Subject: Reading glasses for putting on make-up

Hello,

Many of our customers need reading glasses at the mirror, but ordinary ones cover the lid they want to paint. We want glasses that let a woman see through one eye while the other is bare for the brush, and then change over. Please design them for 200,000 pairs a year.

She sits about 25 cm from the mirror, so the power is +2.00 dioptres, within 0.12, for a pupil distance of 62 to 64 mm. The seeing eye needs a clear view of at least 40 x 30 mm. The bare eye needs nothing above it and 15 mm free below the pupil. We advertise a blue-light filter.

Changing eyes should take one fingertip and no more than 0.5 N, and nothing may sag when she lets go. Expect two make-up sessions a day for two years, in a steamy bathroom, with creams and wipes about. The glasses must stay on when she leans forward. People pull them off with one hand, so 2 N outward at the tip of a temple must not leave it bent.

They should weigh no more than 25 g and measure no more than 150 mm across, to suit our display hangers. The temples must fold for a soft handbag pouch.

We need them at 2.50 dollars ex works. Our maker is a spectacle-frame moulder with a small press shop. He won't strip a moulding off an undercut deeper than 0.25 mm, and he won't run steel blades thinner than 1 mm in his moulds.

Regards,
Purchasing, reading aids

---

**What the mirror asks for**

A +2.00 lens has a focal length of 500 mm. A face 250 mm from a mirror sees itself 500 mm away, so a relaxed eye sees it sharply. The loads are small: a fingertip on the lens, the press of the temples, and 2 N at a temple tip. That last one matters most, because it acts about 134 mm behind the hinge.

**Decisions**

1. **One lens serves both eyes.** Two lenses that flip separately would need two lenses, two rims and two pivots, and a raised lens would stand near the brush. One lens that slides across would need a rail past the bare eye. One lens that swings over the nose needs one pivot, which suits the 2.50 dollars best. The pivot lies in the middle of the bridge, level with the pupils. The optical centre is 31.5 mm from it, so a half turn serves a pupil distance of 63 mm on either side. The same face stays toward the eye.

2. **The front is a half frame below the eyes.** Two open cradles meet in a tall bridge. The cradle's top lies 21 mm below the pupil, and nothing crosses above. The rim is symmetric about its long axis, so it rests in either cradle, and the cradles are its stops. At the flanks of the nose the front is about 6 mm deep, against 3.7 to 3.9 mm along the cradles, to spread the weight.

3. **Polycarbonate carries the loads.** Frames milled from acetate sheet would cost machine time on every pair, so the front, rim and temples are injection moulded with the colour in the resin. The 2 N pull puts 2 x 148 = 296 N mm into the cradle. Its weakest section, about 3.9 mm high and 3.7 mm deep with rounded edges, sees about 37 MPa. Polycarbonate yields at about 60 MPa.

4. **The lens is an acrylic meniscus.** Radii of 123 and 245 mm with an index of 1.49 give 3.98 - 2.00 + 0.02 = +2.00 dioptres. It is 3.2 mm thick at the optical centre and about 1.5 mm at the outer end. Glass would add about 6 g (4.3 cm³ at 2.5 instead of 1.19 g/cm³) and use up nearly all the slack in mass. The blue-light absorber is in the resin, so there is no coating to wipe off.

5. **A closed rim holds the lens by a snap.** A split rim would need a closing screw and its barrel. Instead a groove 0.5 mm deep runs round the opening, with a flat ledge toward the eye and a sloping flank in front. The lens is 0.2 mm longer and higher than the groove's profile, which keeps the rim stretched: 0.1 mm on a mean radius of 22.5 mm is 0.4%, or about 10 MPa. The ridge then bears on 0.35 mm of ledge. The maker strips only 0.25 mm, too little for this hold, so the groove is cut after moulding. That extra operation is the price of doing without screw and glue.

6. **A spring sets the lens's friction, not the assembler.** Clamping the lug with the screw would make the feel depend on torque, and wear would soon loosen it. Here the screw seats on a plain shoulder 3.1 mm long, which fixes the bridge slot at 2.4 mm. The lug is 2.2 mm thick. A curved washer in its pocket presses it on the rear cheek with 4 N. Two rubbing faces at about 2 mm radius, with a friction of 0.3, give about 5 N mm. Lens and rim weigh about 7 g at 34 mm, or 2.3 N mm, so the lens stays put. After 0.1 mm of wear the washer still gives 2.4 N and about 3 N mm, which holds the lens only while the friction stays above 0.24.

7. **A finger tab gives the lever.** It ends 68.5 mm from the pivot. Lifting from the cradle takes (5 + 2.3) / 66 = 0.11 N.

8. **The temple hinges are plain, with a metal eye.** Sprung hinges would add pieces to each side and strain the price. A nickel silver eye 1.5 mm thick turns between two moulded knuckles on an upright screw. The slot is as wide as the eye is thick, so the screw's pull squeezes the eye. It runs 3.5 mm ahead of the screw to let the knuckles spring. The blade that forms it is 1.5 mm thick, above the maker's limit. Opening ends when a lip on the temple meets the front 1.2 mm ahead of the screw. The lip bears about 2.9 mm outside the screw, so 2 N at the tip pulls the eye with 2 x 134 / 2.9 = 92 N. If its two scallops, each 0.45 x 1.5 mm, held alone, they would press the plastic with 68 MPa, above its yield. The tang needs more or deeper ones.

9. **The temples bow inward to grip.** At the ear bend their inner faces are 112 mm apart, less than an adult head, so they spread and press lightly. Under 2 N at the tip, the section 63 mm behind the hinge sees 2 x 71 / 5.7 = 25 MPa.

**Making**

- Front: injection moulded, opening front to back, gated under one cradle. The pivot's core pin draws first, then a top slide with the blade of the bridge slot and the hinge pins. The slot's rear face has no draft, because the lug turns on it.
- Lens rim: injection moulded between two mould halves, with a plain opening, gated at the end of the lug. One pass of a dovetail cutter makes the groove, which therefore lies in one plane.
- Lens: injection moulded between polished halves that part on the ridge. A thick gate on the upper edge packs the middle and is cut off along a flat.
- Temples: injection moulded over the eyes, with one cavity for each hand.
- Hinge eyes: pierced and blanked from strip, then tumbled.
- Bought: two hinge screws 1.4 x 6.5 mm, one pivot screw 1.2 x 5.5 mm with a 2 mm shoulder, and one curved washer 5 x 2.2 x 0.1 mm. All are stainless, for the damp. The screws form their own threads, since liquid thread locker would crack polycarbonate.

**Assembly**

1. Warm the rim, tuck one end of the lens in from behind and press the other home.
2. Lay the washer in the lug's pocket and lower the lug into the bridge slot.
3. Drive the pivot screw from behind until its shoulder seats.
4. Push each temple's eye between its knuckles from behind; the slot's mouth is flared.
5. Drive the hinge screws from above until each temple stays where it is put.
6. Swing the lens both ways, fold the temples and check the power.

**Check against the brief**

| Target | Verdict |
|---|---|
| +2.00 dioptres within 0.12 | Met: +2.00 |
| Pupil distance 62 to 64 mm | Met: 63 mm on both sides |
| View 40 x 30 mm | Met: about 50 x 37 mm |
| Bare eye: nothing above, 15 mm below | Met: 21 mm below the pupil |
| Blue-light filter | Absorber in the resin; its strength is to be tested |
| Changeover at 0.5 N or less, no sag | Force met by calculation: 0.11 N. No sag when new, with twice the friction needed; not shown after wear. Friction to be tested with creams, and a stiffer washer chosen if it falls short |
| Two years' use, steam, creams | To be tested, above all on the stretched rim |
| Stays on when leaning forward | To be tested on heads |
| 2 N at a temple tip | Cradle and temple sections met, at 37 MPa or less; the eye's hold in the temple is not shown: its scallops must grow, then it is to be tested. Lip and knuckles are to be worked out for 92 N |
| 25 g | Met: 18 g |
| 150 mm across | Met: about 136 mm with the tab |
| Folds for a pouch | First temple 84 degrees; the second comes to rest on it before that unless flexed; to be tried in the pouch |
| 200,000 a year | Moulding and stamping suit it, but not shown: cutting the grooves and setting 400,000 hinge screws by feel must be timed |
| 2.50 dollars | Not costed; served by one lens, plain hinges, moulded frame pieces and no glue. The maker must price it, groove included, before release |

**Weak spots accepted**

- The lens has no full hold along the 13 mm flat of its gate, including the 8.4 mm notch where the ledge is missing.
- Hinge friction is set by feel and depends on hundredths of a millimetre in the slot. The screws will need turning again after wear.
- The cradle reaches its yield at about 3 N outward on a temple tip (2 x 60 / 37), so the glasses won't survive being sat on.

design.py (build123d, millimetres) builds the pieces and their assembly, and ends with product, the parts list, where each made piece names the folder of its shop programs.

FILE: design.py
"""Make-up reading glasses: one lens that swings over the bridge of a half frame, and two folding temples."""
from collections import namedtuple
from functools import cache
from math import atan, copysign, cos, degrees, pi, radians, sin, sqrt, tan

from build123d import *


DRAFT = 1
EDGE_R = 0.7
TILT, REST_Z = 5, -0.3

# Front: x from the middle, y toward the wearer, z up from the foot of the cradles
WIDTH = 135
PIVOT_Z = 25.5
CHEEK_Z, CHEEK_R = 26.2, 4.8
BRIDGE_Y = -1.1
FRONT_CHEEK = 3.4
SLOT, REAR_CHEEK = 2.4, 1.5
SLOT_BACK = BRIDGE_Y + FRONT_CHEEK + SLOT  # the face that the lug turns on
BRIDGE_BACK = SLOT_BACK + REAR_CHEEK
SLOT_FLOOR_Z, SLOT_FLOOR_R = 19.5, 9  # the floor follows the nose arch
UNDERSIDE = [(0, 16.5), (2.6, 15.4), (5.6, 11.6), (10.7, 5.8), (19, 1.5), (31, 0), (43, 0.7), (55, 3.1), (70, 7.5)]
CRADLE = [(CHEEK_R, CHEEK_Z), (6.2, 18.3), (9.9, 11.2), (19, 5.5), (31, 4), (43, 4.8), (54, 8.5), (60, 12.3), (64, 13.5), (70, 13.5)]
CRADLE_WAYS = [(0, -1), (1, 0)]  # upright at the bridge, level at the hinge
FACE = [(0, BRIDGE_Y), (10, -0.3), (22, 1.1), (33, 2.7), (45, 5), (56, 7.7), (67.3, 11.3)]
BACK = [(0, BRIDGE_BACK), (7, 6.2), (13, 5.2), (22, 4.8), (33, 6.6), (45, 8.9), (56, 11.4), (62, 13)]
CORNER_R, NOOK_R = 2, 1

# Hinges
HINGE_X, HINGE_Y, HINGE_Z = 64.1, 17.3, 10.2
HINGE_TOP, HINGE_BOTTOM = 13.7, 6.1
KNUCKLE_R = 2.1
KNUCKLE_REACH = 3.5  # their slot runs so far ahead of the screw, so that they spring
SEAM = 1.2  # the stop face and the outer wall end so far ahead of the screw, and leave the knuckles free
PLAY = 0.3
MOUTH_L, MOUTH_FLARE = 0.6, 0.2  # lead-in of the slot
NOTCH = KNUCKLE_R + PLAY  # of the temple, round the knuckles
EYE_R, EYE_T = 2, 1.5
TANG_W, TANG_L, TANG_R = 2.4, 11, 0.5
KEY_R, KEY_DEPTH, KEY_Y = 0.9, 0.45, (5, 8.5)  # scallops that key the tang in the temple
FOLD = 84.4  # until the temple meets the far end of the front

# Thread-forming spectacle screws with a cross recess; the grip of the formed thread locks them.
Screw = namedtuple("Screw", "d pitch length head_d head_h pilot_d shank_d shoulder")
HINGE_SCREW = Screw(1.4, 0.3, 6.5, 2.5, 0.8, 1.15, 1.4, 0)
PIVOT_SCREW = Screw(1.2, 0.25, 5.5, 3, 0.8, 1, 2, 3.1)  # its plain shoulder carries the lug, seats on the front cheek and sets the width of the slot
CROSS_L, CROSS_W, CROSS_DEPTH = 0.65, 0.16, 0.7  # of the head's diameter and height; the recess has straight walls
SCREW_PLAY, TIP_ROOM = 0.1, 0.5
EYE_HOLE, LUG_HOLE = HINGE_SCREW.shank_d + SCREW_PLAY, PIVOT_SCREW.shank_d + SCREW_PLAY
PIVOT_HEAD = Location((0, BRIDGE_BACK, PIVOT_Z), (-90, 0, 0))  # driven from behind
HINGE_HEADS = [Pos(side * HINGE_X, HINGE_Y, HINGE_TOP) for side in (1, -1)]

# Curved spring washer: it lies in a pocket of the lug, bears on the front cheek and presses the lug on the rear one
WASHER_D, WASHER_BORE, WASHER_T = 5, 2.2, 0.1
WASHER_FREE, WASHER_HIGH, WASHER_N = 0.7, 0.45, 4  # free height, and the height and newtons at which it works

# Temple, about the hinge eye: x outward, y toward the ear
LIP_X = WIDTH / 2 - HINGE_X
TEMPLE_TOP = [(-2, 3.6), (13, 4.1), (28, 4.1), (43, 3.9), (63, 3.7), (83, 2.9), (98, 0.9), (111, -3.2), (123, -9.8), (134.2, -16.9)]
TEMPLE_BOTTOM = [(-2, -3.8), (13, -3), (28, -2.2), (43, -1.4), (63, -0.9), (83, -0.8), (98, -2.2), (111, -6.8), (121, -13.7), (130.4, -24.2)]
TEMPLE_PLAN = [  # y, outer face, thickness
    (-3, LIP_X, 4.9), (13, LIP_X, 4.5), (28, 3.3, 3.8), (43, 2.9, 3.1), (63, 1.3, 2.9),
    (83, -1.6, 2.8), (98, -5.5, 2.8), (111, -11, 3), (123, -18.5, 3.2), (138, -27.5, 3.2)]
TIP_R, TEMPLE_EDGE_R = 2, 0.9

# Lens rim, about the pivot
RIM_X, RIM_A, RIM_B, RIM_FULLNESS = 34, 28, 21.3, 2.3  # an oval a little fuller than an ellipse
RIM_W, RIM_DEPTH, OPENING_R = 2.6, 3.8, 0.5
RIM_PROUD = 1  # ahead of the lens
TAB_X, TAB_R, TAB_BLEND = 68.5, 4, 1.5
LUG_R, LUG_T, LUG_BLEND = 3, 2.2, 1.5
LUG_Y = SLOT_BACK - LUG_T / 2
POCKET_Y = SLOT_BACK - SLOT + WASHER_HIGH  # floor of the washer's pocket
SWING = 180

# Groove of the rim and ridge of the lens: a front flank wedges the ridge against a flat ledge on the side of the eye
LIP, FLANK_ANGLE = 0.5, 55  # depth all round, and angle between flank and ledge
GROOVE = RIM_W - LIP  # its root, from the outside of the rim
LEDGE_Y, LEDGE_TILT = 6.4, 7.6  # the plane of the ledge, in the middle of the oval
LENS_GRIP = 0.1  # the lens is so much larger than the groove all round, and keeps the rim stretched
BLUNT = 0.15  # taken off the crest of the ridge

# Lens: an acrylic meniscus
LENS_FRONT_R, LENS_REAR_R, LENS_T = 123, 245, 3.2
PUPIL_X = 31.5
APEX_X, APEX_Y = 18, 1.9  # the foremost point of its face
LENS_CENTRE = Vector(APEX_X, APEX_Y + LENS_FRONT_R, 0)  # of its face and of the rim's dish
PAD_W, PAD_Y, PAD_PLAY = 8, 0.6, 0.2  # a flat pad on its upper edge takes the gate, and lies free in a notch of the rear lip
SCAR_ROOM = 0.6  # pad and ridge end in one flat so far under the roof of the notch, for the scar of the gate
ROOT_Z = RIM_B - GROOVE  # the top of the groove
PAD_Z = ROOT_Z + PAD_PLAY - SCAR_ROOM

MIN_Z = (Align.CENTER, Align.CENTER, Align.MIN)
MAX_Z = (Align.CENTER, Align.CENTER, Align.MAX)


def drafted(depth):
    return depth * tan(radians(DRAFT))


def both_sides(points):
    return [(-x, v) for x, v in points[:0:-1]] + points


def beside(points, by, tangents=None, periodic=False):
    """The points of a spline, moved to its right."""
    curve = Edge.make_spline([Vector(p) for p in points], tangents and [Vector(t) for t in tangents], periodic)
    return [Vector(p) + curve.tangent_at(Vector(p)).cross(Vector(0, 0, by)) for p in points]


def borders(part):
    """The upper and lower edges of a part's upright faces."""
    upright = [f for f in part.faces() if abs(f.normal_at(0.5, 0.5).Z) < 1e-4]
    return [e for f in upright for e in f.edges() - f.edges().filter_by(Axis.Z, tolerance=1)]


def ball(centre, radius):
    return Pos(centre) * Rot(0, 0, 90) * Solid.make_sphere(radius)


def behind_lens(x, z, depth=0):
    """The point at that depth behind the front face of the lens."""
    return Vector(x, LENS_CENTRE.Y - sqrt((LENS_FRONT_R - depth) ** 2 - (x - LENS_CENTRE.X) ** 2 - z ** 2), z)


def oval(inset, start=0, steps=48):
    """Points round the rim, inset from its outside; they begin start degrees from the tab."""
    def full(v):
        return copysign(abs(v) ** (2 / RIM_FULLNESS), v)
    turns = [radians(start) + 2 * pi * (k + 0.5) / steps for k in range(steps)]
    return beside([(RIM_X + RIM_A * full(cos(t)), RIM_B * full(sin(t))) for t in turns], -inset, periodic=True)


def on_ledge(inset):
    """Points round the rim in the plane of the ledge, inset from its outside."""
    return [Vector(p.X, LEDGE_Y + (p.X - RIM_X) * tan(radians(LEDGE_TILT)), p.Y) for p in oval(inset, start=90)]


def oval_plug(root, rings):
    """A loft through ovals, each given by its inset from the root, how far it has risen along the flank, and a step toward the wearer."""
    flank = Vector(0, -tan(radians(FLANK_ANGLE))).rotate(Axis.Z, LEDGE_TILT)
    ovals = [[p + flank * rise + Vector(0, step) for p in on_ledge(root + inset)] for inset, rise, step in rings]
    return Solid.make_loft([Wire(Edge.make_spline(points, periodic=True, parameters=list(range(len(points) + 1)))) for points in ovals], ruled=True)


def gate_pad(play):
    """The pad on the lens, or with play its notch in the rim; both run out to the rear."""
    with BuildPart() as pad:
        with BuildSketch(Plane.XZ), Locations((RIM_X, ROOT_Z + play)):
            RectangleRounded(PAD_W + 2 * play, RIM_W, OPENING_R, align=(Align.CENTER, Align.MAX))
        extrude(amount=-20)
        add(ball(LENS_CENTRE, LENS_FRONT_R - PAD_Y + play), mode=Mode.INTERSECT)
    return pad.part


def screw_hole(screw, free, beyond):
    """Pocket, free hole and pilot for a screw whose head lies flush with z = 0."""
    with BuildPart() as hole, Locations((0, 0, -screw.head_h)):
        Cylinder((screw.head_d + SCREW_PLAY) / 2, 2 * screw.head_h, align=MIN_Z)
        Cylinder((screw.shank_d + SCREW_PLAY) / 2, free - screw.head_h, align=MAX_Z)
        Cylinder(screw.pilot_d / 2, screw.length + beyond, align=MAX_Z)
    return hole.part


def pivot_hole():
    return PIVOT_HEAD * screw_hole(PIVOT_SCREW, BRIDGE_BACK - LUG_Y, TIP_ROOM)


def hinge_holes():
    return [at * screw_hole(HINGE_SCREW, HINGE_TOP - HINGE_Z, 4 * TIP_ROOM) for at in HINGE_HEADS]


def bridge_slot():
    """Its rear face is square to the pivot; the front one has all the draft."""
    half = 1.5 * SLOT_FLOOR_R
    with BuildPart() as slot:
        with BuildSketch(Plane.YZ), Locations((SLOT_BACK, PIVOT_Z)):
            Polygon((0, -half), (0, half), (-SLOT - drafted(half), half), (-SLOT + drafted(half), -half), align=None)
        extrude(amount=SLOT_FLOOR_R - 1, both=True)
        with Locations((0, LUG_Y, SLOT_FLOOR_Z - SLOT_FLOOR_R)):
            Cylinder(SLOT_FLOOR_R, 2 * SLOT, rotation=(90, 0, 0), mode=Mode.SUBTRACT)
    return slot.part


def hinge_cuts():
    """What is taken from each end of the front to leave a stop face and two round knuckles."""
    reach = 3 * KNUCKLE_R
    with BuildPart() as cuts:
        with BuildSketch(), Locations((HINGE_X, HINGE_Y)):
            Rectangle(2 * reach, reach, align=(Align.CENTER, Align.MIN))
            Circle(KNUCKLE_R, mode=Mode.SUBTRACT)
            with Locations((KNUCKLE_R, -SEAM)):
                Rectangle(KNUCKLE_R, reach, align=Align.MIN)
        extrude(amount=PIVOT_Z)
        # the slot of the eye: parallel and without play, so that all of the screw's pull squeezes the eye; its mouth is flared
        with BuildSketch(Plane.YZ.offset(HINGE_X + EYE_R + PLAY)), Locations((HINGE_Y, HINGE_Z)):
            Rectangle(2 * KNUCKLE_REACH, EYE_T)
            with Locations((KNUCKLE_R, 0)):
                Trapezoid(EYE_T + 4 * MOUTH_FLARE, 2 * MOUTH_L, 90 - degrees(atan(MOUTH_FLARE / MOUTH_L)), rotation=90)
        extrude(amount=-reach)
        # the flat under the lower knuckle
        with BuildSketch(Plane.YZ.offset(HINGE_X + KNUCKLE_R)), Locations((HINGE_Y, HINGE_BOTTOM - KNUCKLE_R)):
            Trapezoid(2 * KNUCKLE_R + 2 * drafted(KNUCKLE_REACH), 2 * KNUCKLE_REACH, 90 - DRAFT, rotation=90)
        extrude(amount=-reach)
        mirror(about=Plane.YZ)
    return cuts.part


@cache
def make_front():
    back = HINGE_Y + 2 * KNUCKLE_R
    with BuildPart() as front:
        # outline, with draft
        for y in (BRIDGE_Y - 1, back + 1):
            grow = drafted(y - LUG_Y)
            with BuildSketch(Plane.XZ.offset(-y)):
                with BuildLine():
                    under = Spline(beside(both_sides(UNDERSIDE), grow))
                    cradle = Spline(beside(CRADLE, -grow, CRADLE_WAYS), tangents=CRADLE_WAYS)
                    mirror([cradle, Line(under @ 1, cradle @ 1)], Plane.YZ)
                    CenterArc((0, CHEEK_Z), CHEEK_R + grow, 0, 180)
                make_face()
        loft(ruled=True)
        # curve of the face, nose rests and end pieces, from above
        with BuildSketch(Plane.XY.offset(-2)) as plan:
            with BuildLine():
                Polyline(FACE[-1], (WIDTH / 2 + drafted(back - HINGE_Y), back), (BACK[-1][0] + drafted(back - BACK[-1][1]), back), BACK[-1])
                mirror(about=Plane.YZ)
                Spline(both_sides(FACE))
                Spline(both_sides(BACK))
            make_face()
            for (_, y), radius in ((BACK[-1], NOOK_R), (FACE[-1], CORNER_R)):
                fillet(plan.vertices().filter_by_position(Axis.Y, y - 0.01, y + 0.01), radius)
        extrude(amount=2 * PIVOT_Z, mode=Mode.INTERSECT)
        fillet([e for e in borders(front.part) if e.center().Y < back - 0.01], EDGE_R)
        add([hinge_cuts(), bridge_slot(), pivot_hole(), *hinge_holes()], mode=Mode.SUBTRACT)
    return front.part


@cache
def moulded_rim():
    """The rim before its groove is cut."""
    with BuildPart() as rim:
        # oval and finger tab, with draft
        for y in (-1, 17):
            grow = drafted(LUG_Y - y)
            with BuildSketch(Plane.XZ.offset(-y)) as outline:
                with BuildLine():
                    Spline(oval(-grow), periodic=True)
                make_face()
                SlotCenterPoint((TAB_X - 3 * TAB_R, 0), (TAB_X - TAB_R, 0), 2 * (TAB_R + grow))
                fillet(outline.vertices().filter_by_position(Axis.X, RIM_X + RIM_A - 2, RIM_X + RIM_A + 1), TAB_BLEND - grow)
        loft(ruled=True)
        # dished like the lens
        add(ball(LENS_CENTRE, LENS_FRONT_R + RIM_PROUD), mode=Mode.INTERSECT)
        add(ball(LENS_CENTRE, LENS_FRONT_R + RIM_PROUD - RIM_DEPTH), mode=Mode.SUBTRACT)
        fillet(rim.faces().filter_by(GeomType.SPHERE).edges(), EDGE_R)
        # pivot lug, with the pocket of the washer
        with BuildSketch(Plane.XZ.offset(-LUG_Y)) as lug:
            root = RIM_X - RIM_A + EDGE_R
            SlotCenterPoint((root / 2, 0), (0, 0), 2 * LUG_R)
            with Locations((root, 0)):
                Rectangle(RIM_W, 2 * (LUG_R + LUG_BLEND) + 1, align=(Align.MIN, Align.CENTER))
            fillet([v for v in lug.vertices() if abs(v.X - root) < 0.01 and abs(v.Y) < LUG_R + 0.01], LUG_BLEND)
            Circle(LUG_HOLE / 2, mode=Mode.SUBTRACT)
        extrude(amount=LUG_T / 2, both=True)
        with BuildSketch(Plane.XZ.offset(-POCKET_Y)):
            Circle((WASHER_D + SCREW_PLAY) / 2)
        extrude(amount=LUG_T, mode=Mode.SUBTRACT)
        # opening, with draft; the rounded rear edge leads the lens in
        add(oval_plug(RIM_W, [(-drafted(y), 0, y) for y in (-5, 5)]), mode=Mode.SUBTRACT)
        fillet([e for f in rim.faces().filter_by(GeomType.SPHERE) for w in f.inner_wires() for e in w.edges()], OPENING_R)
        add(gate_pad(PAD_PLAY), mode=Mode.SUBTRACT)
    return rim.part


@cache
def make_lens_rim():
    with BuildPart() as rim:
        add(moulded_rim())
        add(oval_plug(GROOVE, [(0, 0, 0), (2 * LIP, 2 * LIP, 0)]), mode=Mode.SUBTRACT)
    return rim.part


@cache
def make_lens():
    pole = behind_lens(PUPIL_X, 0)
    optical_axis = (LENS_CENTRE - pole).normalized()
    edge = LIP + 2 * LENS_GRIP  # beside the ridge it stays clear of the rim
    with BuildPart() as lens:
        # edge ahead of the ridge, flank and crest; edge behind the ridge; pad of the gate, and its flat; the two faces
        add(oval_plug(GROOVE - LENS_GRIP, [(edge + drafted(5), edge, -5), (edge, edge, 0), (BLUNT, BLUNT, 0), (BLUNT, 0, 0)]))
        add(oval_plug(GROOVE - LENS_GRIP, [(edge, 0, -BLUNT), (edge + drafted(5), 0, 5)]))
        add(gate_pad(0))
        split(bisect_by=Plane.XY.offset(PAD_Z), keep=Keep.BOTTOM)
        add(ball(LENS_CENTRE, LENS_FRONT_R), mode=Mode.INTERSECT)
        add(ball(pole + optical_axis * (LENS_T + LENS_REAR_R), LENS_REAR_R), mode=Mode.SUBTRACT)
    return lens.part


def eye_outline():
    with BuildSketch() as outline:
        Circle(EYE_R)
        with Locations((NOTCH, TANG_L)):
            Rectangle(TANG_W, TANG_L + SEAM, align=Align.MAX)
        with Locations((NOTCH + KEY_R - KEY_DEPTH, KEY_Y[0]), (NOTCH - TANG_W - KEY_R + KEY_DEPTH, KEY_Y[1])):
            Circle(KEY_R, mode=Mode.SUBTRACT)
        fillet([v for v in outline.vertices() if v.Y > 1 or v.X > EYE_R], TANG_R)
    return outline.sketch


@cache
def make_hinge_eye():
    with BuildPart() as eye:
        with BuildSketch():
            add(eye_outline())
            Circle(EYE_HOLE / 2, mode=Mode.SUBTRACT)
        extrude(amount=EYE_T / 2, both=True)
    return eye.part


@cache
def make_left_temple():
    reach = 3 * KNUCKLE_R
    with BuildPart() as temple:
        # side outline, with draft
        for x in (LIP_X + 1, -32):
            with BuildSketch(Plane.YZ.offset(x)) as side:
                with BuildLine():
                    top, bottom = Spline(beside(TEMPLE_TOP, drafted(x))), Spline(beside(TEMPLE_BOTTOM, -drafted(x)))
                    Line(top @ 0, bottom @ 0)
                    Line(top @ 1, bottom @ 1)
                make_face()
                fillet(side.vertices().sort_by(Axis.X)[-2:], TIP_R)
        loft(ruled=True)
        # bow and thickness, from above
        with BuildSketch():
            with BuildLine():
                outer, inner = Spline([(x, y) for y, x, t in TEMPLE_PLAN]), Spline([(x - t, y) for y, x, t in TEMPLE_PLAN])
                Line(outer @ 0, inner @ 0)
                Line(outer @ 1, inner @ 1)
            make_face()
        extrude(amount=30, both=True, mode=Mode.INTERSECT)
        fillet([e for e in borders(temple.part) if e.center().Y > 0], TEMPLE_EDGE_R)
        # stop face, notch for the knuckles, and the room of the hinge eye
        with BuildSketch():
            with Locations((0, -SEAM)):
                Rectangle(2 * reach, reach, align=(Align.CENTER, Align.MAX))
            with Locations((NOTCH, NOTCH)):
                Rectangle(reach, reach, align=Align.MAX)
        extrude(amount=reach, both=True, mode=Mode.SUBTRACT)
        add(make_hinge_eye(), mode=Mode.SUBTRACT)
    return temple.part


def make_right_temple():
    return mirror(make_left_temple(), Plane.YZ)


def make_screw(size):
    with BuildPart() as screw:
        Cylinder(size.head_d / 2, size.head_h, align=MIN_Z)
        fillet(screw.edges().group_by(Axis.Z)[-1], size.head_h * 0.35)
        with BuildSketch(Plane.XY.offset(size.head_h)), PolarLocations(0, 2, angular_range=180):
            Rectangle(CROSS_L * size.head_d, CROSS_W * size.head_d)
        extrude(amount=-CROSS_DEPTH * size.head_h, mode=Mode.SUBTRACT)
        if size.shoulder:
            Cylinder(size.shank_d / 2, size.shoulder, align=MAX_Z)
        Cylinder(size.d / 2, size.length, align=MAX_Z)
        chamfer(screw.edges().group_by(Axis.Z)[0], size.pitch * 0.6)
    return screw.part


def make_spring_washer():
    """At its working height, standing on z = 0."""
    with BuildPart() as washer:
        with BuildSketch(Plane.YZ):
            with BuildLine():
                under, over = (ThreePointArc((-WASHER_D / 2, z), (0, z + WASHER_HIGH - WASHER_T), (WASHER_D / 2, z)) for z in (0, WASHER_T))
                Line(under @ 0, over @ 0)
                Line(under @ 1, over @ 1)
            make_face()
        extrude(amount=WASHER_D, both=True)
        with BuildSketch():
            Circle(WASHER_D / 2)
            Circle(WASHER_BORE / 2, mode=Mode.SUBTRACT)
        extrude(amount=WASHER_FREE, mode=Mode.INTERSECT)
    return washer.part


if __name__ == "__main__":
    pose = Pos(0, 0, REST_Z) * Rot(TILT, 0, 0)
    pivot = pose * Pos(0, 0, PIVOT_Z)
    left, right = (pose * Pos(side * HINGE_X, HINGE_Y, HINGE_Z) for side in (1, -1))
    eye, hinge_screw = make_hinge_eye(), make_screw(HINGE_SCREW)
    assembly = Compound(children=[
        pose * make_front(),  # Front-1
        pivot * make_lens_rim(),  # Lens rim-1
        pivot * make_lens(),  # Lens-1
        pivot * Location((0, POCKET_Y, 0), (90, 0, 0)) * make_spring_washer(),  # Spring washer-1
        pose * PIVOT_HEAD * Pos(0, 0, -PIVOT_SCREW.head_h) * make_screw(PIVOT_SCREW),  # Pivot screw-1
        left * make_left_temple(),  # Left temple-1
        right * make_right_temple(),  # Right temple-1
        left * eye,  # Hinge eye-1
        right * Rot(0, 180, 0) * eye,  # Hinge eye-2
        *[pose * at * Pos(0, 0, -HINGE_SCREW.head_h) * hinge_screw for at in HINGE_HEADS],  # Hinge screw
    ])

    UP, BACKWARD = Vector(0, -sin(radians(TILT)), cos(radians(TILT))), Vector(0, cos(radians(TILT)), sin(radians(TILT)))
    RED = "#b92f3b plastic"  # matt from a fine texture of the moulds, which are drawn smooth

    def screw(size):
        shoulder = f", shoulder {size.shank_d} x {size.shoulder}" if size.shoulder else ""
        return {"bought": f"thread-forming spectacle screw {size.d} x {size.length}{shoulder}, head {size.head_d}, cross recess, stainless", "material": "stainless steel 304", "finish": "stainless steel",
                "threads": [{"male": True, "d": size.d, "pitch": -size.pitch, "from": [0, 0, -size.shoulder], "to": [0, 0, -size.length]}]}

    product = {
        "name": "Make-up reading glasses with a swivelling lens",
        "yearly": 200000,
        "pieces": {
            "Front": {"folder": "front", "material": "PC", "finish": RED},
            "Lens rim": {"folder": "lens_rim", "material": "PC", "finish": RED},
            "Lens": {"folder": "lens", "material": "acrylic", "finish": "clear"},  # its blue-light filter is an absorber in the resin
            "Left temple": {"folder": "left_temple", "material": "PC", "finish": RED},
            "Right temple": {"folder": "right_temple", "material": "PC", "finish": RED},
            "Hinge eye": {"folder": "hinge_eye", "material": "nickel silver", "finish": "nickel silver"},
            "Spring washer": {"bought": f"curved spring washer {WASHER_BORE} x {WASHER_D} x {WASHER_T}, free height {WASHER_FREE}, {WASHER_N} N at {WASHER_HIGH}",
                              "material": "stainless spring steel 301", "finish": "stainless steel", "flexible": True},
            "Pivot screw": screw(PIVOT_SCREW),
            "Hinge screw": screw(HINGE_SCREW)},
        "bodies": {
            "front": ["Front-1", "Pivot screw-1", "Hinge screw-1", "Hinge screw-2"],
            "lens": ["Lens rim-1", "Lens-1", "Spring washer-1"],
            "left temple": ["Left temple-1", "Hinge eye-1"],
            "right temple": ["Right temple-1", "Hinge eye-2"]},
        "joins": [["Lens-1", "Lens rim-1", "snap"], ["Left temple-1", "Hinge eye-1", "overmould"], ["Right temple-1", "Hinge eye-2", "overmould"]],

        "joints": [
            # the washer presses the lug with 4 N, for about 5 N mm; each hinge screw is turned until its temple takes about 4 N mm, at 6 N on the eye; the glasses are picked up to fold them
            {"name": "swivel", "type": "hinge", "on": "front", "moves": "lens", "at": (pivot * Pos(0, LUG_Y)).position, "axis": -BACKWARD, "range": [0, SWING], "holds_by": ["Spring washer-1", "Front-1"]},
            {"name": "left fold", "type": "hinge", "on": "front", "moves": "left temple", "at": left.position, "axis": UP, "range": [0, FOLD], "holds_by": ["Front-1", "Hinge eye-1"], "lifted": True},
            {"name": "right fold", "type": "hinge", "on": "front", "moves": "right temple", "at": right.position, "axis": -UP, "range": [0, FOLD], "holds_by": ["Front-1", "Hinge eye-2"], "lifted": True}],
        "stops": [
            {"joint": "swivel", "at": 0, "between": ["Lens rim-1", "Front-1"]},
            {"joint": "swivel", "at": SWING, "between": ["Lens rim-1", "Front-1"]},
            {"joint": "left fold", "at": 0, "between": ["Left temple-1", "Front-1"]},
            {"joint": "left fold", "at": FOLD, "between": ["Left temple-1", "Front-1"]},
            {"joint": "right fold", "at": 0, "between": ["Right temple-1", "Front-1"]},
            {"joint": "right fold", "at": FOLD, "between": ["Right temple-1", "Front-1"]}],
        "order": [
            {"put": ["Front-1"]},
            {"group": "glazed rim", "steps": [{"put": ["Lens rim-1"]}, {"put": ["Lens-1"], "from": BACKWARD, "travel": 15},  # one end is tucked in first, then the other snapped home
                                              {"put": ["Spring washer-1"], "from": -BACKWARD, "travel": 5}]},
            {"put": ["@glazed rim"], "from": UP, "travel": 30},
            {"put": ["Pivot screw-1"], "from": BACKWARD, "travel": 10},
            {"group": "left side", "steps": [{"put": ["Hinge eye-1"]}, {"put": ["Left temple-1"], "from": BACKWARD, "travel": 15}]},
            {"put": ["@left side"], "from": BACKWARD, "travel": 10},
            {"group": "right side", "steps": [{"put": ["Hinge eye-2"]}, {"put": ["Right temple-1"], "from": BACKWARD, "travel": 15}]},
            {"put": ["@right side"], "from": BACKWARD, "travel": 10},
            {"put": ["Hinge screw-1", "Hinge screw-2"], "from": UP, "travel": 10}],
        "show": [
            {"move": {"swivel": SWING}, "seconds": 1.6},
            {"move": {"swivel": 0}, "seconds": 1.6},
            {"move": {"left fold": FOLD}, "seconds": 0.9},
            {"move": {"right fold": 65}, "seconds": 0.7},
            {"move": {"right fold": 0}, "seconds": 0.7},
            {"move": {"left fold": 0}, "seconds": 0.9}],
        "spec": {"size": [WIDTH, None, None], "grams": 18}}
